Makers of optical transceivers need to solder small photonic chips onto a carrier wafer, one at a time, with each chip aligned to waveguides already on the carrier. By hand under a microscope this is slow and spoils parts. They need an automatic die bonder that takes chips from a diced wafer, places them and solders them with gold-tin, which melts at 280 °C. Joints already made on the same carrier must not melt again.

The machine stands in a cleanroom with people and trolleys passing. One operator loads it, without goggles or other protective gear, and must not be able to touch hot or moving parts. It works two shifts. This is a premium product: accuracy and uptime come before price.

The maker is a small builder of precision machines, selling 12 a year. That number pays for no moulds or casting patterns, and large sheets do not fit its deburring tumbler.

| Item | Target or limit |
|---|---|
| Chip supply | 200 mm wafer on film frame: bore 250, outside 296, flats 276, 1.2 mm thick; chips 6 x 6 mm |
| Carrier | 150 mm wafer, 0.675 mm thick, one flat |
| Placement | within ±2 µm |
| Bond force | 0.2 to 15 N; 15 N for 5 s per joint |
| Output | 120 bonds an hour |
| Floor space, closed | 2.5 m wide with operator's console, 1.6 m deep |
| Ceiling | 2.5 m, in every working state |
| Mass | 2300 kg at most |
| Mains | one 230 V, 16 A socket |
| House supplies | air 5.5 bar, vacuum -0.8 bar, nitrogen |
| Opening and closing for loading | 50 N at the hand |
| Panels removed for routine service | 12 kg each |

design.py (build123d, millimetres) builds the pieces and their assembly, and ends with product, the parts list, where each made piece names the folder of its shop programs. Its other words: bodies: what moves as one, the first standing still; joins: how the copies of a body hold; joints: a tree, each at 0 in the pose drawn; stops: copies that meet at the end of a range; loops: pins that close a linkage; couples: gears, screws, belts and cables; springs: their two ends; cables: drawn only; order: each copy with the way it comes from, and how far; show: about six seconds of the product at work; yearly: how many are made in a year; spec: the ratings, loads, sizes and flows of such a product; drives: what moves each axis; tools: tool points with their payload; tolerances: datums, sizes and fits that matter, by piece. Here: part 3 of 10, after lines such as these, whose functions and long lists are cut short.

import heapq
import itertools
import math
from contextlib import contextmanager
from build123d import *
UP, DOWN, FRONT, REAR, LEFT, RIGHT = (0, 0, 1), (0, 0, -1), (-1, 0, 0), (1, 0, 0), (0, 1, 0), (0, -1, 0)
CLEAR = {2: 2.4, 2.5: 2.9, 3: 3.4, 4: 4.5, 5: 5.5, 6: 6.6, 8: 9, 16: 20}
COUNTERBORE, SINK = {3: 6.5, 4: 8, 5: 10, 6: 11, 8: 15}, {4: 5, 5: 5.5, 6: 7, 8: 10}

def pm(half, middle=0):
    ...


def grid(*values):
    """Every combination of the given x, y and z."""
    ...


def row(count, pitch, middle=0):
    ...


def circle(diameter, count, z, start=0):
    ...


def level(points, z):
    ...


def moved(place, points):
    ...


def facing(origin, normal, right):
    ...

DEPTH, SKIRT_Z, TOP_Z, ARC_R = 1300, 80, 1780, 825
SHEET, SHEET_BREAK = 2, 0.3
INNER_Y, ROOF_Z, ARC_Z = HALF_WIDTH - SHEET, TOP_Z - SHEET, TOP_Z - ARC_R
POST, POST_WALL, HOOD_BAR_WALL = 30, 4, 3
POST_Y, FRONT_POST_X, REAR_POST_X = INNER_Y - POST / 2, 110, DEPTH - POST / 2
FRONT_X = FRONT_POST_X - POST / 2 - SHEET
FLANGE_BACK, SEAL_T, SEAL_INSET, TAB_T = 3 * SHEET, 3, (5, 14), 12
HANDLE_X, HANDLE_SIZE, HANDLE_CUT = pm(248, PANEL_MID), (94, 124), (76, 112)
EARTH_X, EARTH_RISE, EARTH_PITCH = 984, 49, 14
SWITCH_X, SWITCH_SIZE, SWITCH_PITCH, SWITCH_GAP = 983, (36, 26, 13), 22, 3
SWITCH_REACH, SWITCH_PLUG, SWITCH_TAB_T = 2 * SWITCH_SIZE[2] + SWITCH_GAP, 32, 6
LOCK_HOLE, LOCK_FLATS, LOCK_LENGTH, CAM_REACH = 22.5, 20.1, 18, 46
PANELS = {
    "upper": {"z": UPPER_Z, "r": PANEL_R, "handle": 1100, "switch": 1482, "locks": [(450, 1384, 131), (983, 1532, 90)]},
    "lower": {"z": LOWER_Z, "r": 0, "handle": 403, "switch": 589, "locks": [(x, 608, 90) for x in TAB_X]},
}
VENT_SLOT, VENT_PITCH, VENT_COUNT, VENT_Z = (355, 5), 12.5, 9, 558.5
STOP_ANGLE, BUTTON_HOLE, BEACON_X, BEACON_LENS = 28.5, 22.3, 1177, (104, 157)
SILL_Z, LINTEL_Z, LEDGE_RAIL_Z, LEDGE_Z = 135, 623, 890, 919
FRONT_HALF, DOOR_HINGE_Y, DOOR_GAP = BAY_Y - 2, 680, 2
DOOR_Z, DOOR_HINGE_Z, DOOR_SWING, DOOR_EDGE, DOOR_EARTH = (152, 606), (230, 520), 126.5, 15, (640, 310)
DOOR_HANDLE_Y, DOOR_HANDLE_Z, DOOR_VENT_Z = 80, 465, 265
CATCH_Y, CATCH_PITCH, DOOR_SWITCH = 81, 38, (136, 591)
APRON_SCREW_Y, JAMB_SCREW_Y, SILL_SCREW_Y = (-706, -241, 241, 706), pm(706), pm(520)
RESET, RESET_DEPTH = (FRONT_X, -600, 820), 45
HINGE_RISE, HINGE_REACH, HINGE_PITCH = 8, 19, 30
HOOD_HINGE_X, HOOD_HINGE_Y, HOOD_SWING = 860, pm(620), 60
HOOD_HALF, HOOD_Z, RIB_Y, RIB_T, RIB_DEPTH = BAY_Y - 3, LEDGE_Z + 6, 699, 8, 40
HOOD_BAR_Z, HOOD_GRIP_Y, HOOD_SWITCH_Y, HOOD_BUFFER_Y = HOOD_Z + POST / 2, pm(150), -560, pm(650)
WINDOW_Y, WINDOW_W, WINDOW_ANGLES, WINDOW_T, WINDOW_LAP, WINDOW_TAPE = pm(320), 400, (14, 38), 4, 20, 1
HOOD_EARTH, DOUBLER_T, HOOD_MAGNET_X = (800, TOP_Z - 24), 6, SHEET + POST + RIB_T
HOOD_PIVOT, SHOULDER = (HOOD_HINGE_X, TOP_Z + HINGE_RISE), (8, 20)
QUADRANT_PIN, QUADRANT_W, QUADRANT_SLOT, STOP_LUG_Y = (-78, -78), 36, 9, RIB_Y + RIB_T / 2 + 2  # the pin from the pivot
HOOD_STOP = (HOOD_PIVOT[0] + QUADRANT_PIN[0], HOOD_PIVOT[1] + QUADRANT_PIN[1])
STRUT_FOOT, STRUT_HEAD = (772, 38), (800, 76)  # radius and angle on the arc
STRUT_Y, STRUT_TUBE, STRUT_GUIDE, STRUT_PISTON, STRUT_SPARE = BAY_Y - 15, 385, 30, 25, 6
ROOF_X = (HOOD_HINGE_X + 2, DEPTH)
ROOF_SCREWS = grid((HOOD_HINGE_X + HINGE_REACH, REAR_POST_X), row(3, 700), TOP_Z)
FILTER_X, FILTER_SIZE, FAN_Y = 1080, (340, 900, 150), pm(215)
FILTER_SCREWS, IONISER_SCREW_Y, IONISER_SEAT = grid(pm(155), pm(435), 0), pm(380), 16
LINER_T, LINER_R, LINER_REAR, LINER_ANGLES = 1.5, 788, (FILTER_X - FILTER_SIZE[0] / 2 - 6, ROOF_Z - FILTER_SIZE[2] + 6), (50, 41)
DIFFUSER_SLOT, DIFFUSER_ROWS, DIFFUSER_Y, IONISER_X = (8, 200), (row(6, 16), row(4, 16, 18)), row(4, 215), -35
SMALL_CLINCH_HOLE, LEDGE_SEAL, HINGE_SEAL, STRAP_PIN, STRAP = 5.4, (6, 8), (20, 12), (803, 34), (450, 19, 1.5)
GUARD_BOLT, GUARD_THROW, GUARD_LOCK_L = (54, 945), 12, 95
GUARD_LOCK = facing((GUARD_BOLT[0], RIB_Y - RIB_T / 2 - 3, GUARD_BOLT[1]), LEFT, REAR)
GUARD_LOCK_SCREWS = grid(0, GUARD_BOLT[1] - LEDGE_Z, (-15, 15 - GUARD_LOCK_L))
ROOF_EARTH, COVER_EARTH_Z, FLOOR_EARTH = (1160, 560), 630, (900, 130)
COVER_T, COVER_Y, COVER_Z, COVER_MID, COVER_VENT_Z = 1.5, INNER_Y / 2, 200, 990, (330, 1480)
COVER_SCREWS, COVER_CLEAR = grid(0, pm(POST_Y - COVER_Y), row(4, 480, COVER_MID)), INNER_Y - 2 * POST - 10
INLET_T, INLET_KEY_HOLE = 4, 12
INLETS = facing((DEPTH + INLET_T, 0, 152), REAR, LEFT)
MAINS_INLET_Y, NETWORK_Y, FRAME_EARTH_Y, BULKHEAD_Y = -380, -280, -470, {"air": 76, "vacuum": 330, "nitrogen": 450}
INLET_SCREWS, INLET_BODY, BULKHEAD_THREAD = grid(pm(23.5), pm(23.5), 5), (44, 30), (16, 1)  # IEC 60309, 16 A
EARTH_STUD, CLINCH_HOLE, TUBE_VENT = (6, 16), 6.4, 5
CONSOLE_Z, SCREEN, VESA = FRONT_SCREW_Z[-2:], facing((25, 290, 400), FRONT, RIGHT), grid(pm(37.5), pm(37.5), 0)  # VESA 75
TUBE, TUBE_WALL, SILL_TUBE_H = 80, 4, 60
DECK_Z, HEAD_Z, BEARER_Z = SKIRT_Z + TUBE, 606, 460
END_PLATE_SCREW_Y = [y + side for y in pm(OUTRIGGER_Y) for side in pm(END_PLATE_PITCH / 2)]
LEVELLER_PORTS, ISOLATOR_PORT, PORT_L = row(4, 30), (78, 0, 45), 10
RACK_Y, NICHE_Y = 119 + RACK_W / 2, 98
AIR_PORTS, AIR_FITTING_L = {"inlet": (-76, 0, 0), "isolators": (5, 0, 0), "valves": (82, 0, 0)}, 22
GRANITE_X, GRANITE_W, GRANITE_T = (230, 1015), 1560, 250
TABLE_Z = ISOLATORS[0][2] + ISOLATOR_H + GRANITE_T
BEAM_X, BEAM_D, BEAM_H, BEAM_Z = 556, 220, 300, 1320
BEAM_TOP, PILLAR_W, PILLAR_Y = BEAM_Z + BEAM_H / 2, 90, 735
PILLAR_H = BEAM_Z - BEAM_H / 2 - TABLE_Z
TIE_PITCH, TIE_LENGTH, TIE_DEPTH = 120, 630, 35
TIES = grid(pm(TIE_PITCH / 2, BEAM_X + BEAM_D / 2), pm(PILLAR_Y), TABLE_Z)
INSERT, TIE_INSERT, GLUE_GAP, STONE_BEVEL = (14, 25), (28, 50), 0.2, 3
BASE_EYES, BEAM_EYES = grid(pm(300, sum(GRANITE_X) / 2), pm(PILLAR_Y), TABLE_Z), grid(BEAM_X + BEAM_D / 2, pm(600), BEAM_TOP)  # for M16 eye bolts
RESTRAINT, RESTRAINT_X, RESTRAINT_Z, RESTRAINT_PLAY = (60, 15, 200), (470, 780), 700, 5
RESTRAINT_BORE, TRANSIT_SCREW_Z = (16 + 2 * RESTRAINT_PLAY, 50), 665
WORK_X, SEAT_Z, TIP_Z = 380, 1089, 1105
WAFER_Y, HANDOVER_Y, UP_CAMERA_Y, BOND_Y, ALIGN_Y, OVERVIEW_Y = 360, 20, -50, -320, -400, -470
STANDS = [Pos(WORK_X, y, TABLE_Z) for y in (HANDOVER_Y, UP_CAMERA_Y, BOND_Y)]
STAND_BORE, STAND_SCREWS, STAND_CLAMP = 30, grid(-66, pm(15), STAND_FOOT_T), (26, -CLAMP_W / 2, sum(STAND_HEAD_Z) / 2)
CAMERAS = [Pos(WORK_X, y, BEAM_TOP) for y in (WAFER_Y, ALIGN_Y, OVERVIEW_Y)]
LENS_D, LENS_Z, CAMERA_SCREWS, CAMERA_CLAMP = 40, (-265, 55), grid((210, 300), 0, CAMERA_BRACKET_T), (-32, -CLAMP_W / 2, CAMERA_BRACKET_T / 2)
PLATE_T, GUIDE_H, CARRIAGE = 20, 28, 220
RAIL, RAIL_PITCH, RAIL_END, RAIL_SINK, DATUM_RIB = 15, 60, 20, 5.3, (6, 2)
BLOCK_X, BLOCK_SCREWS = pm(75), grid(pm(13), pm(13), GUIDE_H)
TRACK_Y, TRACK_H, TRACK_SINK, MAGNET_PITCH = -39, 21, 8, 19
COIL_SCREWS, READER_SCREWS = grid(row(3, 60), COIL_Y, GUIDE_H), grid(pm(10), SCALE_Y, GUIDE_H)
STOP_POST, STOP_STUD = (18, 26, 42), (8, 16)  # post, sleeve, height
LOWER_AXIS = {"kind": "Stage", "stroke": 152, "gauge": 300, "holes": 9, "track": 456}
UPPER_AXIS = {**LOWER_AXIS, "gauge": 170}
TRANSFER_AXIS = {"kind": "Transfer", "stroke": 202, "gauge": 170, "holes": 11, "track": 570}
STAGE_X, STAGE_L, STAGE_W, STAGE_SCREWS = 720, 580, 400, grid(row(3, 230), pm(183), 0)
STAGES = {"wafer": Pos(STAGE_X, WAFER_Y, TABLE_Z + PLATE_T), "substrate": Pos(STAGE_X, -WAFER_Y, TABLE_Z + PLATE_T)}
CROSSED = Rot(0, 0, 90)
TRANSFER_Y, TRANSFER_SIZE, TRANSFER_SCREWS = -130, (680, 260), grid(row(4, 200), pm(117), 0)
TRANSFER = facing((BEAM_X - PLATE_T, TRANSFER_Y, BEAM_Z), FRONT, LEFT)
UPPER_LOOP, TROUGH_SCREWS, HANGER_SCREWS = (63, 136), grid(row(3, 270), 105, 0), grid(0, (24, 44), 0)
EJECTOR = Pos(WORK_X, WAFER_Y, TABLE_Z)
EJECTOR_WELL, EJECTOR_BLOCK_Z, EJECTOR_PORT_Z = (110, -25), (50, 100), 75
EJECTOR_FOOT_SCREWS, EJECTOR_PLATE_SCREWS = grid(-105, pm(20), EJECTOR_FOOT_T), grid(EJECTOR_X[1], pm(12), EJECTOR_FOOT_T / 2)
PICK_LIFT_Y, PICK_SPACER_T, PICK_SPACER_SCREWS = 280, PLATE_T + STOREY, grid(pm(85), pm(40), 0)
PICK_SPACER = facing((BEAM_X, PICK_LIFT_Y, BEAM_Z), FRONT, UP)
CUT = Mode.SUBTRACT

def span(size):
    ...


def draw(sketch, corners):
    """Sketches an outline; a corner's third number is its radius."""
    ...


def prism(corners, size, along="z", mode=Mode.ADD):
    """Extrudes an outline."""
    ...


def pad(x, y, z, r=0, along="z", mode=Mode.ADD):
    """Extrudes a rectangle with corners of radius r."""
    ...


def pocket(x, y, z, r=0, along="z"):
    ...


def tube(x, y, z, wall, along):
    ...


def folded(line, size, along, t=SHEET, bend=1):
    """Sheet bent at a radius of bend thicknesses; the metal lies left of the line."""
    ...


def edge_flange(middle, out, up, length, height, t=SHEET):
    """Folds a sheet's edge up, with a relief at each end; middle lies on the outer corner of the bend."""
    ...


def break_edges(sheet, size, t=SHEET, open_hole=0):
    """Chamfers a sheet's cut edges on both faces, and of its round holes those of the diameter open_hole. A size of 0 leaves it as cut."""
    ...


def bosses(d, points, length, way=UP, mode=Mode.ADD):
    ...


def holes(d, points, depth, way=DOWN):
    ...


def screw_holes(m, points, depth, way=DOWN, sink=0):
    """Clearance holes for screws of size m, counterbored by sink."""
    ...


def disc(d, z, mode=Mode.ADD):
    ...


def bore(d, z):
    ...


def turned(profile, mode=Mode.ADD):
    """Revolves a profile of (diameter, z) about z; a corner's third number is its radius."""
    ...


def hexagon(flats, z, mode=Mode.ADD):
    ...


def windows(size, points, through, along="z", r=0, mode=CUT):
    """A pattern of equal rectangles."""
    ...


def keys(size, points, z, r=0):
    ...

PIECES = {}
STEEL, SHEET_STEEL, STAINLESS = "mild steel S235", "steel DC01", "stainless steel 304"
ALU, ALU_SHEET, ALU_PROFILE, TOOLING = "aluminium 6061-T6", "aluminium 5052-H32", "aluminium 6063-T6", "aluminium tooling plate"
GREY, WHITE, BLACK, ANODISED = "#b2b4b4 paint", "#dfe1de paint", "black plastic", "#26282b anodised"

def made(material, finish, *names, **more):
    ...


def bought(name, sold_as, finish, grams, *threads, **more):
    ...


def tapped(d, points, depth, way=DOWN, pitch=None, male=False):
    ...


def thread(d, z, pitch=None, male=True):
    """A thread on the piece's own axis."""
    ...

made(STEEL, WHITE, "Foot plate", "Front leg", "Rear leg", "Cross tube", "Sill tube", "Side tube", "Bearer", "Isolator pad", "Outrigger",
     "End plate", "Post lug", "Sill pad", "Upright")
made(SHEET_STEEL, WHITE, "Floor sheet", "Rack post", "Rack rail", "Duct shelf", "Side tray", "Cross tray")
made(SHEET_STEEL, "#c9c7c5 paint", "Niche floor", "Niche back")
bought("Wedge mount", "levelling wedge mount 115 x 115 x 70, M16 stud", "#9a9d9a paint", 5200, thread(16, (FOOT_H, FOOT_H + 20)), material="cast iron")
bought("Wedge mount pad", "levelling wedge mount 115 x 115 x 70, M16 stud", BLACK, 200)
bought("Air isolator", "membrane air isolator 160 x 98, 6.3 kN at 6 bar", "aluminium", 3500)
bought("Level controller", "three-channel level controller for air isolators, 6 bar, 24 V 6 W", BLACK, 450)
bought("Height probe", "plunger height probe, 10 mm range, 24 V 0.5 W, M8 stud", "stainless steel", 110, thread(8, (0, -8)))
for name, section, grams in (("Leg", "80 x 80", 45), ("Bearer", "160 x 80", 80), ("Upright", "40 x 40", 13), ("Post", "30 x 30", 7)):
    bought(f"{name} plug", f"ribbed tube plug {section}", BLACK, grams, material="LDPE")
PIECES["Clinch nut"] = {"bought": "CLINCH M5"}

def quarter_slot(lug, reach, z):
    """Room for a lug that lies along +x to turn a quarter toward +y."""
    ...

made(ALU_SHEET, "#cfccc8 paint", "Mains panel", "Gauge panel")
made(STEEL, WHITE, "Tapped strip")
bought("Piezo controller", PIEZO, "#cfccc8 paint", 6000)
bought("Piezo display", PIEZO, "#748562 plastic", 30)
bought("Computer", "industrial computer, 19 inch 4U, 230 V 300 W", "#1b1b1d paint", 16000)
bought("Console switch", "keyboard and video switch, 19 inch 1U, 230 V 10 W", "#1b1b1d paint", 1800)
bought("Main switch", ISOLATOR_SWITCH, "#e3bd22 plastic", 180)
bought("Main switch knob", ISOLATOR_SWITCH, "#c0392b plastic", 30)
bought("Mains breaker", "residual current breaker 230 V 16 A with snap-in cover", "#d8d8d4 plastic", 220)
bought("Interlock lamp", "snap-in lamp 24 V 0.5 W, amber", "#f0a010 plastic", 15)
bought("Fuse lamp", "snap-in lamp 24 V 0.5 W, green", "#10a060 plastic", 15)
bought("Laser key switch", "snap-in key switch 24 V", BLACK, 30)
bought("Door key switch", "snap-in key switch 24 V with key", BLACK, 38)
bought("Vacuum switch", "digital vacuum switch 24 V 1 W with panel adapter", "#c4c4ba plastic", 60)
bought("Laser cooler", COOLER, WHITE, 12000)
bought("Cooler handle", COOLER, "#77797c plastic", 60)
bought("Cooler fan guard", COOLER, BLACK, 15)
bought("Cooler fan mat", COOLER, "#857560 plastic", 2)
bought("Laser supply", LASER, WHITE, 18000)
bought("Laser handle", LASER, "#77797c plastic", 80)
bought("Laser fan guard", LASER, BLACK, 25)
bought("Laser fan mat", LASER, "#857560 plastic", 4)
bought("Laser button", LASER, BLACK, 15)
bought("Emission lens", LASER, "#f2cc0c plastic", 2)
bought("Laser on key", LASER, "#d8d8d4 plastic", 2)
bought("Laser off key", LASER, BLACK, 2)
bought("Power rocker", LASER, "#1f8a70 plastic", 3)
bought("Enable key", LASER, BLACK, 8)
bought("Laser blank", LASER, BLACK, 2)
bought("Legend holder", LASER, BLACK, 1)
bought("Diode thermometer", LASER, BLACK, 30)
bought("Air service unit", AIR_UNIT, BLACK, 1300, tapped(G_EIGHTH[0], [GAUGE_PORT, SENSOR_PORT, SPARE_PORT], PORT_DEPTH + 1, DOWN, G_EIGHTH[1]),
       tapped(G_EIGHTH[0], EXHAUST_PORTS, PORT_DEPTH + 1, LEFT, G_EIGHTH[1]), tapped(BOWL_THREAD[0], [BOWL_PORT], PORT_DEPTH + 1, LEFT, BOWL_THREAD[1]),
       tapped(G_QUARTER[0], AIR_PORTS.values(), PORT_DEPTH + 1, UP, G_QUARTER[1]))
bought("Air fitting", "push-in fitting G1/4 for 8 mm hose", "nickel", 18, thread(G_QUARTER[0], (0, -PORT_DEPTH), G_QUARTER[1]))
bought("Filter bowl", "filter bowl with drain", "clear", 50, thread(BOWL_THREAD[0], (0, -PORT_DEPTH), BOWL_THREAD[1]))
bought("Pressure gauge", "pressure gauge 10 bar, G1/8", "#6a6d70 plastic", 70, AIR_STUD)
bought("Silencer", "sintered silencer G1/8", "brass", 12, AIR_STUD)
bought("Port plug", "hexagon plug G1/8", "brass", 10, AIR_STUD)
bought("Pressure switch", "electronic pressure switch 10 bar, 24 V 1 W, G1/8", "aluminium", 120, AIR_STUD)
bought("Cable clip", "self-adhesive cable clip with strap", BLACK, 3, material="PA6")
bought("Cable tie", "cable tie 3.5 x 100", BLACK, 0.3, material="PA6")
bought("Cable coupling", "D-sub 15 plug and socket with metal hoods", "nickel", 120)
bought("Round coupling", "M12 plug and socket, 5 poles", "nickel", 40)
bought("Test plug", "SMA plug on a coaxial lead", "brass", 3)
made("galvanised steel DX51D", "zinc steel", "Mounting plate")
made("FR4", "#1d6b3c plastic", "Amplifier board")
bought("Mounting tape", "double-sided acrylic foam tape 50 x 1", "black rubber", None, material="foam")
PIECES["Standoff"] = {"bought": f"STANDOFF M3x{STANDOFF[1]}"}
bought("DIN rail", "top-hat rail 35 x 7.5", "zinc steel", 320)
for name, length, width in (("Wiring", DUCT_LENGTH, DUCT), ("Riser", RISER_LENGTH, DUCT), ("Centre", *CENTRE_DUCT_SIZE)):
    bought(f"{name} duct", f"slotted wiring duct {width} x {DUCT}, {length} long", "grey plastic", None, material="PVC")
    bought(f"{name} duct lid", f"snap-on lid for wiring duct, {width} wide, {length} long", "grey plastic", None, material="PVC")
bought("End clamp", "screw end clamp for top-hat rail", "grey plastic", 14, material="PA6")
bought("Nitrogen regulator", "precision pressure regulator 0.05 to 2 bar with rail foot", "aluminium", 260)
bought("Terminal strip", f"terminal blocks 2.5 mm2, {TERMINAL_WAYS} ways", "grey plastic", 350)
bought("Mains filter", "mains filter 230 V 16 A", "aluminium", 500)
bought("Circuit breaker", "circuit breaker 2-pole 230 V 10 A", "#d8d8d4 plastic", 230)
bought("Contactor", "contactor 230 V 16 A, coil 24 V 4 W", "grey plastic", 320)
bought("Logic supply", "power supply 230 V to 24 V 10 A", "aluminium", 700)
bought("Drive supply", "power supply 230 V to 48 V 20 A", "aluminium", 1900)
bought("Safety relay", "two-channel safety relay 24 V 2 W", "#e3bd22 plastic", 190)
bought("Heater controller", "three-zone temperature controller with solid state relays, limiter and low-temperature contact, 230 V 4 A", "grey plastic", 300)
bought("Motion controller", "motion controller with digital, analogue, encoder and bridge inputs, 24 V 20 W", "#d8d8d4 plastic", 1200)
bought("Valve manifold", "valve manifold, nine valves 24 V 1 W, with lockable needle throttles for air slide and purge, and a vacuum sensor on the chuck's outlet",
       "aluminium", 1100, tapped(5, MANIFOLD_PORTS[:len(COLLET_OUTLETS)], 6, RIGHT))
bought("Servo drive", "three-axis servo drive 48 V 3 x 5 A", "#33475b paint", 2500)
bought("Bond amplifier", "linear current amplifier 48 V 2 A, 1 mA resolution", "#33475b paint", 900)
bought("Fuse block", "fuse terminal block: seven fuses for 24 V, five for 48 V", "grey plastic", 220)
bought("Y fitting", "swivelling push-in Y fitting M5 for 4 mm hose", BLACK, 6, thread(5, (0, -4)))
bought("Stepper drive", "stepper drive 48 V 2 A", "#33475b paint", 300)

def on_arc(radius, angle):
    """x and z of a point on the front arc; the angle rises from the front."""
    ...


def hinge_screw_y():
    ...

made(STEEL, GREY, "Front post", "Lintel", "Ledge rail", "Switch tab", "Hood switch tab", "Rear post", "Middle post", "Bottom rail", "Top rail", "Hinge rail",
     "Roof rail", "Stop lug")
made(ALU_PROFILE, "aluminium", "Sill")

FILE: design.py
def make_lock_housing():
    with BuildPart() as part:
        disc(22, (-LOCK_LENGTH, 0))
        pad(20, 20, (-LOCK_LENGTH, 0), mode=Mode.INTERSECT)
        turned([(0, 0), (30, 0), (30, 2), (26, 5), (0, 5)])
        bore(12.1, (-LOCK_LENGTH, 5))
        bore(17, (-4, 5))
        quarter_slot(4, 12, (-LOCK_LENGTH, 3 - LOCK_LENGTH))
    return part.part


def make_lock_insert():
    """Double-bit key insert with a stop lug and a square for the cam."""
    with BuildPart() as part:
        turned([(0, -LOCK_LENGTH - 0.1), (12, -LOCK_LENGTH - 0.1), (12, -4), (16.6, -4), (16.6, -1), (6, -1), (6, 4), (0, 4)])
        pad(12, 2.5, (-1, 4))
        pad((5, 9.5), 4, (-LOCK_LENGTH - 0.1, 2.9 - LOCK_LENGTH))
        pad(8, 8, (-LOCK_LENGTH - 3, -LOCK_LENGTH - 0.1))
        bore(5, (-LOCK_LENGTH - 3, -10))
    return part.part


def make_lock_cam():
    back = -LOCK_LENGTH - 0.1
    with BuildPart() as part:
        folded([(CAM_REACH, -FLANGE_BACK), (24, -FLANGE_BACK), (18, back), (-10, back)], 16, "y", 3)
        pocket(8.05, 8.05, (back - 3, back))
        for side in pm(1):  # ramps that draw the panel onto its seal
            prism([(side * 2, -FLANGE_BACK), (side * 8, -FLANGE_BACK), (side * 8, -FLANGE_BACK - 2)], (20, CAM_REACH), "x", CUT)
    return part.part


def make_panel_nut():
    with BuildPart() as part:
        hexagon(27, (-5, 0))
        bore(22, (-5, 0))
    return part.part


def make_earth_terminal():
    with BuildPart() as part:
        pad((-EARTH_PITCH - 6, 8), 14, (-10, 0), 2)
        holes(6, [(0, 0, 0)], 10)
        holes(4, [(-EARTH_PITCH, 0, 0)], 10)
    return part.part


def make_earth_stud():
    with BuildPart() as part:
        disc(EARTH_STUD[0], (0, EARTH_STUD[1]))
    return part.part


def make_switch_magnet():
    w, h, t = SWITCH_SIZE
    with BuildPart() as part:
        pad(w, h, (-t, 0), 2)
        holes(4, grid(pm(SWITCH_PITCH / 2), 0, 0), t)
    return part.part


def make_hood_magnet():
    w, h, t = SWITCH_SIZE
    with BuildPart() as part:
        pad(w, h, (0, t), 2)
        screw_holes(4, grid(pm(SWITCH_PITCH / 2), 0, t), t, sink=4)
    return part.part


def make_safety_switch():
    w, _, t = SWITCH_SIZE
    with BuildPart() as part:
        add(make_hood_magnet())
        bosses(9, [(w / 2, 0, t / 2)], SWITCH_PLUG, REAR)
        bosses(11, [(w / 2 + 3, 0, t / 2)], 9, REAR)  # the plug's nut
    return part.part


def make_emergency_stop_button():
    with BuildPart() as part:
        turned([(0, -48), (20, -48), (20, -14), (22, -14), (22, 0), (30, 0), (30, 6), (26, 7), (26, 10), (38, 11), (38, 23), (33, 28), (18, 30), (0, 30)])
        holes(3, circle(39.5, 16, 30), 15)
    return part.part


def beacon_spigot(z):
    """The beaded spigot that the next element latches on."""
    return [(65, z), (65, z + 4), (66, z + 4), (65, z + 7), (0, z + 7)]


def make_beacon_base():
    with BuildPart() as part:
        turned([(0, -12), (22, -12), (22, 0), (40, 0), (40, 6), (25, 10), (25, 70), (54, 71), (66, 77), (68, BEACON_LENS[0]), *beacon_spigot(BEACON_LENS[0])])
    return part.part


def make_beacon_lens():
    bottom, top = BEACON_LENS
    with BuildPart() as part:
        turned([*beacon_spigot(bottom)[::-1], (70, bottom), (70, bottom + 8), (69, bottom + 9), (69, top), *beacon_spigot(top)])
    return part.part


def make_beacon_cap():
    z = BEACON_LENS[1]
    with BuildPart() as part:
        turned([*beacon_spigot(z)[::-1], (70, z), (70, z + 12), (65, z + 15), (0, z + 16)])
    return part.part


def make_blanking_plug():
    with BuildPart() as part:
        turned([(0, 0), (20, 0), (20, -10), (21, -10), (23, -SHEET), (22, -SHEET), (22, 0), (30, 0), (28, 3), (0, 3)])
        pocket(30, 4, (-10, 0))
        pocket(4, 30, (-10, 0))
    return part.part


LOCK, BEACON = "quarter-turn lock 22 mm, double bit, with friction spring", "beacon 70 mm on a tube, amber, 24 V 5 W"
made(SHEET_STEEL, GREY, "Side wall", "Upper panel", "Lower panel", "Upper spacer", "Lower spacer", "Upper flange", "Lower flange", "Switch bracket", "Cheek", "Cheek plate",
     "Guard lock bracket")
made(STEEL, GREY, "Cable sleeve", "Cheek doubler", "Lock keeper")
for name in PANELS:
    bought(f"{name.title()} seal", f"self-adhesive soft EPDM foam strip 9 x 3, 5 kPa, for the {name} opening", "black rubber", None, material="foam")
bought("Tie mount", "self-adhesive cable tie mount 25 x 25 with tie", "#d8d8d4 plastic", 2, material="PA6")
PIECES["Earth stud"] = {"bought": "STUD M{}x{}".format(*EARTH_STUD)}
made(ALU, "aluminium", "Panel tab")
bought("Recessed handle", "snap-in recessed handle with flap 124 x 94", BLACK, 85, material="PA6")
bought("Port brush", "self-adhesive brush seal 40 x 60", BLACK, 8)
bought("Lock housing", LOCK, "chrome", 30, thread(22, (0, -15)))
bought("Lock insert", LOCK, "chrome", 15, thread(5, (-LOCK_LENGTH - 3, -10), male=False))
bought("Lock cam", "cranked cam 46 mm for quarter-turn lock", "zinc steel", 24)
bought("Panel nut", "panel nut M22x1.5", "zinc steel", 10, thread(22, (0, -5), male=False))
bought("Earth terminal", "earth terminal M6", "brass", 28, tapped(6, [(0, 0, 0)], 10), tapped(4, [(-EARTH_PITCH, 0, 0)], 10))
bought("Earth lock washer", "ribbed lock washer M6, bites through paint", "stainless steel", 1)
bought("Switch magnet", "coded magnet 36 x 26 x 13", "#e2dfda plastic", 25, tapped(4, grid(pm(SWITCH_PITCH / 2), 0, 0), SWITCH_SIZE[2]))
bought("Hood magnet", "coded magnet 36 x 26 x 13 with counterbored holes", "#e2dfda plastic", 25)
bought("Safety switch", "coded magnetic interlock switch 36 x 26 x 13, two channels, 24 V, on within 5 mm", "#e2dfda plastic", 35)
bought("Emergency stop button", "emergency stop button 22 mm, two break contacts, 24 V", "#b3201a plastic", 60, thread(22, (0, -14)))
bought("Beacon base", BEACON, BLACK, 180, thread(22, (0, -12)), material="PA6")
bought("Beacon lens", BEACON, "#e8740c plastic", 80, material="PC")
bought("Beacon cap", BEACON, BLACK, 20, material="PA6")
bought("Blanking plug", "snap-in blanking plug 22 mm", "grey plastic", 3, material="LDPE")


# ======== Front, hood, roof and rear

def make_front_panel(edge_break=SHEET_BREAK):
    """Its face lies at x = 0; the ledge under the hood folds forward."""
    with BuildPart() as part:
        folded([(SHEET, SILL_Z - POST / 2), (SHEET, LEDGE_Z), (-FRONT_X, LEDGE_Z)], 2 * FRONT_HALF, "y")
        pocket((0, SHEET), 2 * (DOOR_HINGE_Y + DOOR_GAP), (0, DOOR_Z[1] + DOOR_GAP))
        screw_holes(5, grid(0, APRON_SCREW_Y, (LINTEL_Z, LEDGE_RAIL_Z)) + grid(0, JAMB_SCREW_Y, SILL_Z), SHEET, REAR)
        screw_holes(6, grid(0, pm(DOOR_HINGE_Y + HINGE_REACH), door_screw_z()), SHEET, REAR)
        holes(BUTTON_HOLE, [(0, *RESET[1:])], SHEET, REAR)
        screw_holes(5, moved(Pos(-FRONT_X, 0) * GUARD_LOCK, GUARD_LOCK_SCREWS), SHEET)
        break_edges(part, edge_break)
    return part.part


def make_reset_button():
    """Lets the safety relays pull in again after a stop"""
    with BuildPart() as part:
        turned([(0, -RESET_DEPTH), (20, -RESET_DEPTH), (20, -14), (22, -14), (22, 0), (30, 0), (29, 10), (24, 10), (24, 8), (0, 9)])
    return part.part


def door_screw_z():
    return [z + side for z in DOOR_HINGE_Z for side in pm(HINGE_PITCH / 2)]


def make_left_door(edge_break=SHEET_BREAK):
    """A shallow pan with its face at x = 0; the top edge stays flat at the catch and the switch."""
    (y0, y1), (z0, z1), corner = (DOOR_GAP, DOOR_HINGE_Y - DOOR_GAP), DOOR_Z, 5 * SHEET
    with BuildPart() as part:
        pad((0, SHEET), (y0, y1), DOOR_Z)
        for y, out in ((y0, RIGHT), (y1, LEFT)):
            edge_flange((0, y, (z0 + z1) / 2), out, REAR, z1 - z0 - corner, DOOR_EDGE)
        for start, z, out in ((y0, z0, DOWN), (DOOR_SWITCH[0] + SWITCH_SIZE[0], z1, UP)):
            edge_flange((0, (start + y1) / 2, z), out, REAR, y1 - start - corner, DOOR_EDGE)
        windows(HANDLE_CUT, [(DOOR_HANDLE_Y, DOOR_HANDLE_Z)], (0, SHEET), "x")
        windows(VENT_SLOT, grid(RACK_Y, row(VENT_COUNT, VENT_PITCH, DOOR_VENT_Z)), (0, SHEET), "x", 2)
        screw_holes(6, grid(0, DOOR_HINGE_Y - HINGE_REACH, door_screw_z()), SHEET, REAR)
        screw_holes(4, grid(0, pm(SWITCH_PITCH / 2, DOOR_SWITCH[0]), DOOR_SWITCH[1]), SHEET, REAR)
        holes(EARTH_STUD[0], [(0, *DOOR_EARTH)], SHEET, REAR)
        break_edges(part, edge_break)
    return part.part


def make_right_door(edge_break=SHEET_BREAK):
    with BuildPart() as part:
        mirror(make_left_door(edge_break), Plane.XZ)
    return part.part


def hinge_screws(side):
    return grid(pm(HINGE_PITCH / 2), side * HINGE_REACH, 0)


def hinge_leaf(side, knuckles):
    pad(50, (side * 7.5, side * 30), (0, 10), 3)
    for x in knuckles:
        bosses(14, [(x[0], 0, HINGE_RISE)], x[1] - x[0], REAR)
        pad(x, (0, side * 12), (2, 10))
    holes(6, hinge_screws(side), 9, UP)


def make_fixed_leaf():
    with BuildPart() as part:
        hinge_leaf(-1, [(-25, -12), (12, 25)])
        bosses(6, [(-12, 0, HINGE_RISE)], 24, REAR)
    return part.part


def make_moving_leaf():
    with BuildPart() as part:
        hinge_leaf(1, [pm(11.9)])
        holes(6.1, [(-12, 0, HINGE_RISE)], 24, REAR)
    return part.part


def make_magnet_catch():
    with BuildPart() as part:
        pad((0, 20), 50, (-7, 0))
        pad((0, 20), 24, (-22, -7))
        windows((7, 2), grid(pm(5.5), (-9, -17)), (0, 0.5), "x")
        screw_holes(4, grid(10, pm(CATCH_PITCH / 2), 0), 7)
    return part.part


def sector(angles, size, mode):
    prism([(ARC_R, ARC_Z), on_arc(2 * ARC_R, angles[0]), on_arc(2 * ARC_R, angles[1])], size, "y", mode)


def band_corners(outer, inner, end):
    """A band that follows the cabinet's outline, between two depths under it."""
    return [(outer, HOOD_Z), (inner, HOOD_Z), (inner, TOP_Z - inner, ARC_R - inner), (end, TOP_Z - inner), (end, TOP_Z - outer), (outer, TOP_Z - outer, ARC_R - outer)]


def hood_band(outer, inner, end, size):
    prism(band_corners(outer, inner, end), size, "y")


def make_hood_skin(edge_break=SHEET_BREAK):
    with BuildPart() as part:
        hood_band(0, SHEET, HOOD_HINGE_X - 2, 2 * HOOD_HALF)
        for y in WINDOW_Y:
            sector(WINDOW_ANGLES, pm(WINDOW_W / 2, y), CUT)
        screw_holes(6, grid(HOOD_HINGE_X - HINGE_REACH, hinge_screw_y(), TOP_Z), SHEET)
        screw_holes(6, grid(0, HOOD_GRIP_Y, HOOD_BAR_Z), SHEET, REAR)
        break_edges(part, edge_break)
    return part.part


def window_band(outer, inner):
    lap = math.degrees(WINDOW_LAP / ARC_R)
    hood_band(outer, inner, HOOD_HINGE_X, WINDOW_W + 2 * WINDOW_LAP)
    sector((WINDOW_ANGLES[0] - lap, WINDOW_ANGLES[1] + lap), 2 * WINDOW_W, Mode.INTERSECT)


def make_hood_window():
    with BuildPart() as part:
        window_band(SHEET + WINDOW_TAPE, SHEET + WINDOW_TAPE + WINDOW_T)
    return part.part


def make_window_tape():
    """An elastic bond, as acrylic grows more than aluminium."""
    with BuildPart() as part:
        window_band(SHEET, SHEET + WINDOW_TAPE)
        sector(WINDOW_ANGLES, WINDOW_W, CUT)
    return part.part


def make_hood_seal():
    """A lip that closes the gap between hood and cheek against laser light."""
    with BuildPart() as part:
        hood_band(SHEET, SHEET + 1.5, HOOD_HINGE_X - 4, 20)
    return part.part

def make_ledge_seal():
    """The hood's lower edge sinks into it and shuts the laser's light in"""
    with BuildPart() as part:
        pad((0, LEDGE_SEAL[0]), 2 * FRONT_HALF, (0, LEDGE_SEAL[1]))
    return part.part


def make_hinge_seal():
    """Sticks on the hinge rail, under the seam between hood and roof"""
    with BuildPart() as part:
        pad((-HINGE_SEAL[1], 0), 2 * FRONT_HALF, (-HINGE_SEAL[0], 0))
    return part.part


def make_roof_seal():
    """Fills the seam between roof and cheek"""
    with BuildPart() as part:
        pad(REAR_POST_X - HOOD_HINGE_X - HINGE_REACH - POST - 2, (0, 2.5), (-20, -5))
    return part.part


def liner_line():
    """From the filter's outlet forward over the beam, down along the hood and out to its skin."""
    knee = math.degrees(math.asin((LINER_REAR[1] - ARC_Z) / LINER_R))
    return [LINER_REAR, *(on_arc(LINER_R, angle) for angle in (knee, *LINER_ANGLES)), on_arc(ARC_R - SHEET, LINER_ANGLES[-1])]


def diffuser(k):
    """The middle of one of the liner's slotted faces; z points into the cabinet, x up the slope."""
    (x0, z0), (x1, z1) = liner_line()[k + 1:k + 3]
    return facing(((x0 + x1) / 2, 0, (z0 + z1) / 2), (z0 - z1, 0, x1 - x0), (x0 - x1, 0, z0 - z1))


def make_hood_liner():
    """Makes a duct of the hood: the filtered air falls from its slots on the work line, past the ioniser"""
    with BuildPart() as part:
        folded(liner_line(), FILTER_SIZE[1], "y", LINER_T, 1.5)
        for k, rows in enumerate(DIFFUSER_ROWS):
            with BuildSketch(Plane(diffuser(k))) as slots, Locations(grid(rows, DIFFUSER_Y)):
                RectangleRounded(*DIFFUSER_SLOT, 3)
            extrude(slots.sketch, 2 * LINER_T, both=True, mode=CUT)
        holes(SMALL_CLINCH_HOLE, moved(diffuser(1), grid(IONISER_X, IONISER_SCREW_Y, -1)), LINER_T + 2, Plane(diffuser(1)).z_dir)
    return part.part


def make_liner_end():
    """Shuts a side of the hood's duct; it passes under the top bar and the hinge rail"""
    bar, under, clear = HOOD_HINGE_X - HINGE_REACH - POST / 2 - 2, ROOF_Z - POST - 2, ROOF_Z - POST - 18
    with BuildPart() as part:
        prism([*liner_line()[:-1], on_arc(1.5 * ARC_R, LINER_ANGLES[-1]), (bar, TOP_Z + 100), (bar, under), (bar + POST, under),
               (bar + POST, clear), (LINER_REAR[0], clear)], LINER_T, "y")
        prism(band_corners(SHEET, 200, DEPTH), LINER_T, "y", Mode.INTERSECT)
    return part.part


def make_small_clinch_nut():
    with BuildPart() as part:
        turned([(4, -0.9), (SMALL_CLINCH_HOLE, -0.9), (SMALL_CLINCH_HOLE, 0), (7.9, 0), (7.9, 2), (4, 2)])
    return part.part


def make_pull_strap():
    """Hangs inside the hood; with the hood open its loop is 1750 above the floor"""
    (length, width, t), eye, loop = STRAP, SHOULDER[0] / 2 + 1, (120, 30)
    with BuildPart() as part:
        with BuildSketch(Plane.XY.offset((SHOULDER[1] - width) / 2)):
            Circle(eye + t)
            Rectangle(length - loop[0] / 2, t, align=(Align.MIN, Align.CENTER))
            Circle(eye, mode=CUT)
            with Locations((length - loop[0] / 2, 0)):
                SlotOverall(*loop)
                SlotOverall(loop[0] - 2 * t, loop[1] - 2 * t, mode=CUT)
        extrude(amount=width)
    return part.part


def make_guard_lock_case():
    """Its sprung bolt holds the hood or an upper panel shut until the chuck is under 50 C"""
    with BuildPart() as part:
        pad(30, (-15, GUARD_LOCK_SCREWS[0][1]), (-GUARD_LOCK_L, 0), 2)
        bore(10.1, (-20, 0))
        bore(16.1, (-38 - GUARD_THROW, -20))
        holes(5, GUARD_LOCK_SCREWS, 10, RIGHT)
    return part.part


def make_guard_lock_bolt():
    with BuildPart() as part:
        turned([(0, -38), (16, -38), (16, -20), (10, -20), (10, GUARD_THROW), (8, GUARD_THROW + 1), (0, GUARD_THROW + 1)])
    return part.part


def quadrant(start, end, width, mode=Mode.ADD):
    """Sketches a round-ended band about the hood's pivot, which passes the stop pin between two angles of swing."""
    x, z = QUADRANT_PIN
    with BuildLine(mode=Mode.PRIVATE) as middle:
        CenterArc(HOOD_PIVOT, math.hypot(x, z), math.degrees(math.atan2(z, x)) + start, end - start)
    SlotArc(middle.wire(), width, mode=mode)


def make_hood_rib():
    """The slot in its quadrant ends the hood's swing before the gas springs run out"""
    play = math.degrees((QUADRANT_SLOT - SHOULDER[0]) / 2 / math.hypot(*QUADRANT_PIN))
    with BuildPart() as part:
        with BuildSketch(Plane.XZ.offset(-RIB_T / 2)) as rib:
            draw(rib, band_corners(SHEET, SHEET + RIB_DEPTH, HOOD_HINGE_X - 4))
            quadrant(-25, HOOD_SWING, QUADRANT_W)
            fillet(rib.vertices().sort_by_distance((*HOOD_STOP, 0))[:2], 8)
            quadrant(-2, HOOD_SWING - play, QUADRANT_SLOT, CUT)
        extrude(amount=RIB_T)
        prism([(RIB_DEPTH, HOOD_Z), (GUARD_BOLT[0] + 14, HOOD_Z, 5), (GUARD_BOLT[0] + 14, GUARD_BOLT[1] + 14, 10), (RIB_DEPTH, GUARD_BOLT[1] + 30)], RIB_T, "y")
        holes(12, [(GUARD_BOLT[0], -RIB_T / 2, GUARD_BOLT[1])], RIB_T, LEFT)
        holes(6, [(x, -RIB_T / 2, z) for x, z in (on_arc(*STRUT_HEAD), on_arc(*STRAP_PIN), HOOD_EARTH)], RIB_T, LEFT)
    return part.part


def make_hood_top_bar():
    with BuildPart() as part:
        tube(POST, 2 * RIB_Y - RIB_T, POST, HOOD_BAR_WALL, "y")
        screw_holes(6, grid(0, hinge_screw_y(), POST / 2), POST)
    return part.part


def make_hood_front_bar():
    with BuildPart() as part:
        tube(POST, 2 * RIB_Y - RIB_T, POST, HOOD_BAR_WALL, "y")
        screw_holes(6, grid(-POST / 2, HOOD_GRIP_Y, 0), POST, REAR)
    return part.part


def make_magnet_pad():
    """Takes the threads for the hood's coded magnet"""
    with BuildPart() as part:
        pad(50, 20, (-RIB_T, 0), 3)
        holes(4, grid(pm(SWITCH_PITCH / 2), 0, 0), RIB_T)
    return part.part


def make_hood_handle():
    reach = HOOD_GRIP_Y[1]
    with BuildPart() as part:
        prism([(0, -reach - 10), (0, 10 - reach), (-34, 10 - reach, 10), (-34, reach - 10, 10), (0, reach - 10),
               (0, reach + 10), (-50, reach + 10, 26), (-50, -reach - 10, 26)], 22)
        holes(6, grid(0, HOOD_GRIP_Y, 0), 12, FRONT)
    return part.part


def strut_length(swing):
    """From eye to eye of a gas spring, with the hood open by that angle."""
    pivot = Vector(HOOD_PIVOT)
    head = pivot + (Vector(*on_arc(*STRUT_HEAD)) - pivot).rotate(Axis.Z, -swing)
    return (head - Vector(*on_arc(*STRUT_FOOT))).length


def strut_eye(z):
    bosses(18, [(0, -4.9, z)], 9.8, LEFT)
    holes(8.1, [(0, -5, z)], 10, LEFT)


def make_gas_spring_tube():
    """The pair leaves the hood shut by its own weight, lifts it from about 30 degrees on, and holds it open."""
    with BuildPart() as part:
        turned([(0, 6), (8, 6), (8, 20), (22, 22), (22, STRUT_TUBE), (10.1, STRUT_TUBE), (10.1, STRUT_TUBE - STRUT_GUIDE), (19, STRUT_TUBE - STRUT_GUIDE), (19, 30), (0, 30)])
        strut_eye(0)
    return part.part


def make_gas_spring_rod():
    shut = strut_length(0)
    piston = STRUT_TUBE - STRUT_GUIDE - STRUT_SPARE - (strut_length(HOOD_SWING) - shut)
    with BuildPart() as part:
        disc(18.9, (piston - STRUT_PISTON, piston))
        disc(10, (piston, shut - 20))
        disc(8, (shut - 20, shut - 6))
        strut_eye(shut)
    return part.part


def make_shoulder_screw():
    d, length = SHOULDER
    with BuildPart() as part:
        turned([(0, -11), (6, -11), (6, 0), (d, 0), (d, length), (13, length), (13, length + 5.5), (0, length + 5.5)])
        hexagon(4, (length + 2.5, length + 5.5), CUT)
    return part.part


def make_hood_buffer():
    with BuildPart() as part:
        turned([(0, 0), (20, 0), (16.8, -6), (0, -6)])
    return part.part


def make_roof(edge_break=SHEET_BREAK):
    front = HOOD_HINGE_X + HINGE_REACH
    with BuildPart() as part:
        pad(ROOF_X, 2 * FRONT_HALF, (-SHEET, 0))
        for side in pm(1):
            edge_flange(((front + REAR_POST_X) / 2, side * FRONT_HALF, 0), (0, side, 0), DOWN, REAR_POST_X - front - POST - 2, 25)
        windows(VENT_SLOT[::-1], grid(row(20, VENT_PITCH, FILTER_X), FAN_Y), (-SHEET, 0), r=2)
        holes(7, level(ROOF_SCREWS, 0) + moved(Pos(FILTER_X, 0), FILTER_SCREWS), SHEET)
        holes(EARTH_STUD[0], level([ROOF_EARTH], 0), SHEET)
        screw_holes(6, grid(HOOD_HINGE_X + HINGE_REACH, hinge_screw_y(), 0), SHEET)
        break_edges(part, edge_break)
    return part.part


def make_filter_fan_unit():
    depth, width, height = FILTER_SIZE
    with BuildPart() as part:
        pad(depth, width, (-height, 0))
        for at in grid(0, FAN_Y, -30):
            holes(250, [at], 30, UP)
            bosses(90, [at], 24)
            with Locations(at), PolarLocations(78, 7):
                Box(85, 2, 40, rotation=(0, 0, 20))  # blades
        windows((width - 60, 10), grid(0, row(6, 15, -95)), pm(5, -depth / 2), "x")
        holes(5, FILTER_SCREWS, 12)
    return part.part


def make_ioniser_bar():
    with BuildPart() as part:
        pad(24, 800, (-26, 0), 4, "y")
        bosses(10, grid(0, row(8, 90), -26), 8, DOWN)
        windows((CLEAR[4], 10), grid(0, IONISER_SCREW_Y), (-IONISER_SEAT, 0), r=2)
        windows((COUNTERBORE[4], 14), grid(0, IONISER_SCREW_Y), (-26, -IONISER_SEAT), r=3)
    return part.part


def make_rear_cover(edge_break=SHEET_BREAK):
    with BuildPart() as part:
        pad((0, COVER_T), INNER_Y - 2, (COVER_Z, ROOF_Z), 2, "x")
        edge_flange((COVER_T, 0, COVER_Z), DOWN, FRONT, COVER_CLEAR, 20, COVER_T)
        windows(VENT_SLOT, [(0, z) for middle in COVER_VENT_Z for z in row(VENT_COUNT, VENT_PITCH, middle)], (0, COVER_T), "x", 2)
        screw_holes(5, COVER_SCREWS, COVER_T, REAR)
        holes(EARTH_STUD[0], [(0, 0, COVER_EARTH_Z)], COVER_T, REAR)
        break_edges(part, edge_break, COVER_T)
    return part.part


def make_cover_stiffener():
    """A hat section that is spot welded across a rear cover."""
    with BuildPart() as part:
        folded([(0, -40), (0, -20), (-18, -20), (-18, 20), (0, 20), (0, 40)], COVER_CLEAR, "y", COVER_T)
    return part.part


def make_vent_baffle():
    """Keeps stray laser light from the upper vents of a rear cover"""
    reach = VENT_COUNT * VENT_PITCH / 2 + 20
    with BuildPart() as part:
        folded([(-25, -reach), (-25, reach), (0, reach), (0, reach + 20)], VENT_SLOT[0] + 65, "y", COVER_T)
    return part.part


def make_inlet_panel(edge_break=SHEET_BREAK):
    """Closes the rear under the covers, and takes all the supply lines; x across, y up."""
    height = INLETS.position.Z
    with BuildPart() as part:
        pad(2 * INNER_Y - 2, (SKIRT_Z - height, COVER_Z - 2 - height), (-INLET_T, 0), 2)
        for d, places in ((INLET_BODY[0] + 1, MAINS_INLET_Y), (BUTTON_HOLE, NETWORK_Y), (EARTH_STUD[0], FRAME_EARTH_Y), (BULKHEAD_THREAD[0] + 0.5, list(BULKHEAD_Y.values()))):
            holes(d, grid(places, 0, 0), INLET_T)
        holes(4, moved(Pos(MAINS_INLET_Y, 0), level(INLET_SCREWS, 0)), INLET_T)
        holes(INLET_KEY_HOLE, grid(END_PLATE_SCREW_Y, SKIRT_Z + POST / 2 - height, 0), INLET_T)  # for the bottom rail's screws
        break_edges(part, edge_break, INLET_T, INLET_KEY_HOLE)
    return part.part


def make_mains_inlet():
    with BuildPart() as part:
        pad(62, 62, (0, 5), 5)
        turned([(0, -INLET_BODY[1]), (INLET_BODY[0], -INLET_BODY[1]), (INLET_BODY[0], 0), (48, 0), (48, 42), (43.5, 42), (43.5, 5), (0, 5)])
        bosses(5, circle(17.5, 3, 5, 30)[:2], 34)
        bosses(7, circle(17.5, 3, 5, 30)[2:], 35)
        screw_holes(4, INLET_SCREWS, 5)
    return part.part


def make_network_socket():
    with BuildPart() as part:
        turned([(0, -32), (20, -32), (20, -14), (22, -14), (22, 0), (30, 0), (28, 6), (0, 6)])
        pocket(12, 9, (-8, 6))
    return part.part


def make_bulkhead_union():
    with BuildPart() as part:
        disc(14, pm(AIR_FITTING_L))
        disc(BULKHEAD_THREAD[0], (-16, 0))
        hexagon(19, (0, 6))
        bore(6, pm(AIR_FITTING_L))
        for end in pm(1):
            bore(8, (end * (AIR_FITTING_L - PORT_L), end * AIR_FITTING_L))
    return part.part


def make_bulkhead_nut():
    with BuildPart() as part:
        hexagon(19, (-5, 0))
        bore(BULKHEAD_THREAD[0], (-5, 0))
    return part.part


def make_console_column():
    """Wall plate, column, and the arms for monitor and keyboard; z = 0 at the lower screw."""
    pitch = CONSOLE_Z[1] - CONSOLE_Z[0]
    with BuildPart() as part:
        pad((-25, 85), (0, 8), (-30, pitch + 30), 5, "y")
        for z in (30, pitch - 30):
            pad((25, 85), (8, 85), pm(12, z), 8)
        bosses(45, [(55, 55, -40)], 520)
        pad((35, 75), (55, 310), (385, 415), 10)
        pad((25, 35), pm(55, 290), pm(55, 400))
        pad((35, 75), (55, 310), (-30, -4), 10)
        pad((-105, 95), (90, 500), (-4, 0), 10)
        screw_holes(8, grid(0, 0, (0, pitch)), 8, LEFT)
        screw_holes(4, moved(SCREEN, VESA), 10, REAR)
    return part.part


def make_monitor():
    with BuildPart() as part:
        pad(375, 310, (15, 45), 6)
        pad(240, 200, (0, 15), 20)
        pocket(338, 270, (42, 45))
        holes(4, VESA, 8, UP)
    return part.part


def make_keyboard():
    with BuildPart() as part:
        pad(150, 370, (0, 16), 6)
        keys((15, 15), grid(row(5, 19, 10), row(18, 19)), (16, 22))
        keys((15, 130), [(-47, 0)], (16, 22))
    return part.part


HINGE, GAS_SPRING = "surface hinge 50 x 60 with M6 bushes", "gas spring 10/22, stroke 300, 280 N"
made(SHEET_STEEL, GREY, "Front panel", "Left door", "Right door", "Roof", "Rear cover", "Cover stiffener", "Vent baffle", "Inlet panel")
made(ALU_SHEET, GREY, "Hood skin", "Hood rib", "Magnet pad", "Hood liner", "Liner end")
made(ALU_PROFILE, GREY, "Hood top bar", "Hood front bar")
bought("Hood window", "laser guard window to EN 60825-4, dyed filter acrylic 4 mm, OD 6 at 800 to 1000 nm, formed", "green clear", None, material="acrylic")
bought("Window tape", "double-sided acrylic foam tape 20 x 1", "black rubber", None, material="foam")
bought("Hood seal", "self-adhesive EPDM lip strip 20 x 1.5", "black rubber", None, material="rubber EPDM")
for name, section in (("Ledge seal", "6 x 8"), ("Hinge seal", "20 x 12"), ("Roof seal", "15 x 2.5")):
    bought(name, f"self-adhesive black EPDM sponge strip {section}", "black rubber", None, material="rubber EPDM")
PIECES["Small clinch nut"] = {"bought": "CLINCH M4"}
bought("Pull strap", "pull strap 19 x 450 with sewn eye and hand loop, coated webbing", BLACK, 15, material="webbing")
GUARD_LOCK_UNIT = "solenoid guard lock 24 V 8 W, spring locked, with bolt monitoring contacts"
bought("Guard lock case", GUARD_LOCK_UNIT, "#b3261e plastic", 300, tapped(5, GUARD_LOCK_SCREWS, 10, RIGHT))
bought("Guard lock bolt", GUARD_LOCK_UNIT, "stainless steel", 45)
bought("Mains inlet", "flanged mains inlet IEC 60309, 230 V 16 A, two poles and earth", "#2a5fb0 plastic", 120)
bought("Reset button", "push button 22 mm, one make contact, 24 V", "#2a5fb0 plastic", 30, thread(22, (0, -14)))
bought("Network socket", "RJ45 feed-through socket 22 mm", BLACK, 25, thread(22, (0, -14)))
bought("Bulkhead union", "push-in bulkhead union for 8 mm hose, M16x1", "nickel", 28, thread(BULKHEAD_THREAD[0], (0, -16), BULKHEAD_THREAD[1]))
bought("Bulkhead nut", "thin nut M16x1", "nickel", 5, thread(BULKHEAD_THREAD[0], (0, -5), BULKHEAD_THREAD[1], male=False))
bought("Fixed leaf", HINGE, BLACK, 60, tapped(6, hinge_screws(-1), 9, UP), material="zinc")
bought("Moving leaf", HINGE, BLACK, 55, tapped(6, hinge_screws(1), 9, UP), material="zinc")
bought("Magnet catch", "magnet catch 40 N", BLACK, 30)
bought("Hood handle", "bow handle 300 mm, M6", BLACK, 260, tapped(6, grid(0, HOOD_GRIP_Y, 0), 12, FRONT))
bought("Gas spring tube", GAS_SPRING, "black paint", 330)
bought("Gas spring rod", GAS_SPRING, "chrome", 170)
bought("Shoulder screw", "shoulder screw ISO 7379 8 x 20, M6", "blackened steel", 15, thread(6, (0, -11)))
PIECES["Hood buffer"] = {"bought": "FOOT 20x6"}
bought("Filter fan unit", "HEPA H14 filter fan unit 900 x 340 x 150, 230 V 90 W", "aluminium", 12000, tapped(5, FILTER_SCREWS, 12))
bought("Ioniser bar", "ioniser bar 800 mm, 24 V 8 W", "#d8d8d4 plastic", 650)
bought("Console column", "wall column with monitor arm and keyboard tray", "#3a3c3f paint", 4800)
bought("Monitor", "monitor 17 inch, 230 V 25 W", BLACK, 3200, tapped(4, VESA, 8, UP))
bought("Keyboard", "compact USB keyboard", BLACK, 600)


# ======== Granite portal

def base_inserts():
    points = moved(EJECTOR, level(EJECTOR_FOOT_SCREWS, 0))
    for stage in STAGES.values():
        points += moved(stage * CROSSED, level(STAGE_SCREWS, -PLATE_T))
    for stand in STANDS:
        points += moved(stand, level(STAND_SCREWS, 0))
    return points


def beam_front_inserts():
    return moved(TRANSFER, level(TRANSFER_SCREWS, -PLATE_T)) + moved(PICK_SPACER, PICK_SPACER_SCREWS)


def beam_top_inserts():
    return [p for camera in CAMERAS for p in moved(camera, level(CAMERA_SCREWS, 0))]


def restraint_bores(side):
    return grid(RESTRAINT_X, side * GRANITE_W / 2, RESTRAINT_Z)


def stone_block(x, y, z):
    """Its bevels run through and meet in mitres."""
    pad(x, y, z)
    for along, u, v, length in (("x", y, z, x), ("y", x, z, y), ("z", x, y, z)):
        (u0, u1), (v0, v1), b = span(u), span(v), STONE_BEVEL
        section = [(u0 + b, v0), (u1 - b, v0), (u1, v0 + b), (u1, v1 - b), (u1 - b, v1), (u0 + b, v1), (u0, v1 - b), (u0, v0 + b)]
        prism(section, length, along, Mode.INTERSECT)


def make_granite_base():
    with BuildPart() as part:
        stone_block(GRANITE_X, GRANITE_W, (-GRANITE_T, 0))
        holes(INSERT[0] + GLUE_GAP, level(base_inserts(), 0), INSERT[1])
        holes(TIE_INSERT[0] + GLUE_GAP, level(TIES + BASE_EYES, 0), TIE_INSERT[1])
        holes(EJECTOR_WELL[0], [(WORK_X + EJECTOR_WELL[1], WAFER_Y, 0)], GRANITE_T)
        holes(36, grid(WORK_X, (HANDOVER_Y, UP_CAMERA_Y, BOND_Y), 0), GRANITE_T)  # vacuum hose, camera cable, laser fibre
        for side in pm(1):
            holes(RESTRAINT_BORE[0], level(restraint_bores(side), RESTRAINT_Z - TABLE_Z), RESTRAINT_BORE[1], (0, -side, 0))
    return part.part


def make_granite_pillar():
    with BuildPart() as part:
        stone_block(BEAM_D, PILLAR_W, (0, PILLAR_H))
        screw_holes(16, grid(pm(TIE_PITCH / 2), 0, PILLAR_H), PILLAR_H)
    return part.part


def make_granite_beam():
    to_beam = Pos(-BEAM_X, 0, -BEAM_Z)
    with BuildPart() as part:
        stone_block((0, BEAM_D), GRANITE_W, BEAM_H)
        holes(TIE_INSERT[0] + GLUE_GAP, moved(to_beam, BEAM_EYES), TIE_INSERT[1])
        holes(INSERT[0] + GLUE_GAP, moved(to_beam, beam_front_inserts()), INSERT[1], REAR)
        holes(INSERT[0] + GLUE_GAP, moved(to_beam, beam_top_inserts()), INSERT[1])
        screw_holes(16, moved(to_beam, level(TIES, BEAM_TOP)), BEAM_H)
    return part.part


def ring(inside, outside, z):
    with BuildPart() as part:
        disc(outside, z)
        bore(inside, z)
    return part.part


def make_stone_insert():
    return ring(8, INSERT[0], (-INSERT[1], 0))


def make_tie_insert():
    return ring(16, TIE_INSERT[0], (-TIE_INSERT[1], 0))


def make_tie_rod():
    with BuildPart() as part:
        disc(16, (-TIE_LENGTH, 0))
    return part.part


def make_flange_nut():
    with BuildPart() as part:
        add(make_nut(16))
        turned([(16, 0), (34.5, 0), (34.5, 2.4), (24, 4.5), (16, 4.5)])
    return part.part


def make_restraint():
    """Stands on a bearer; its M16 screw reaches into a wide bore in the stone without touching. The M8 hole takes a transport screw."""
    (width, t, height), foot = RESTRAINT, BEARER_Z + TUBE
    with BuildPart() as part:
        prism([(-width / 2, 0), (width / 2, 0), (width / 2, height, 15), (-width / 2, height, 15)], (0, t), "y")
        holes(16, [(0, 0, RESTRAINT_Z - foot)], t, LEFT)
        holes(8, [(0, 0, TRANSIT_SCREW_Z - foot)], t, LEFT)
    return part.part


made("granite", "dark grey granite", "Granite base", "Granite pillar", "Granite beam")
made(STEEL, WHITE, "Restraint")
bought("Stone insert", "stainless bonding insert for granite, M8, 14 x 25", "stainless steel", 20, thread(8, (0, -INSERT[1]), male=False), material=STAINLESS)
bought("Tie insert", "stainless bonding insert for granite, M16, 28 x 50", "stainless steel", 160, thread(16, (0, -TIE_INSERT[1]), male=False), material=STAINLESS)
PIECES["Tie rod"] = {"bought": f"ROD M16x{TIE_LENGTH}"}
bought("Flange nut", "flange nut DIN 6923 M16, plain face", "stainless steel", 45, thread(16, (0, 16), male=False))


# ======== Linear motor axes

def rail_screws(axis, z=0):
    return grid(row(axis["holes"], RAIL_PITCH), pm(axis["gauge"] / 2), z)


def track_screws(axis, z=0):
    return grid(row(4, axis["track"] / 4), TRACK_Y, z)


def stop_x(axis):
    return CARRIAGE / 2 + axis["stroke"] + STOP_POST[1] / 2


def block_screws(axis, along=BLOCK_X):
    return [p for at in grid(along, pm(axis["gauge"] / 2)) for p in moved(Pos(*at), BLOCK_SCREWS)]


def carriage_screws(axis):
    return block_screws(axis) + COIL_SCREWS + READER_SCREWS


def bed(axis, length, width):
    """A plate with a datum rib for the master rail, and tapped holes for rails, magnet track and stop posts."""
    datum = (axis["gauge"] - RAIL) / 2
    pad(length, width, (-PLATE_T, 0), 6)
    pad(length, (datum - DATUM_RIB[0], datum), (0, DATUM_RIB[1]))
    holes(4, rail_screws(axis) + track_screws(axis), 12)
    holes(STOP_STUD[0], grid(pm(stop_x(axis)), 0, 0), PLATE_T)

def make_stage_base():
    with BuildPart() as part:
        bed(LOWER_AXIS, STAGE_L, STAGE_W)
        screw_holes(8, STAGE_SCREWS, PLATE_T)
    return part.part


def make_saddle():
    with BuildPart() as part:
        bed(UPPER_AXIS, STAGE_L, CARRIAGE)
        holes(3, TROUGH_SCREWS + moved(Rot(0, 0, 180), TROUGH_SCREWS), 12)
        screw_holes(4, moved(CROSSED, level(carriage_screws(LOWER_AXIS), 0)), PLATE_T, sink=SINK[4])
    return part.part


def make_transfer_base():
    with BuildPart() as part:
        bed(TRANSFER_AXIS, *TRANSFER_SIZE)
        screw_holes(8, TRANSFER_SCREWS, PLATE_T)
    return part.part
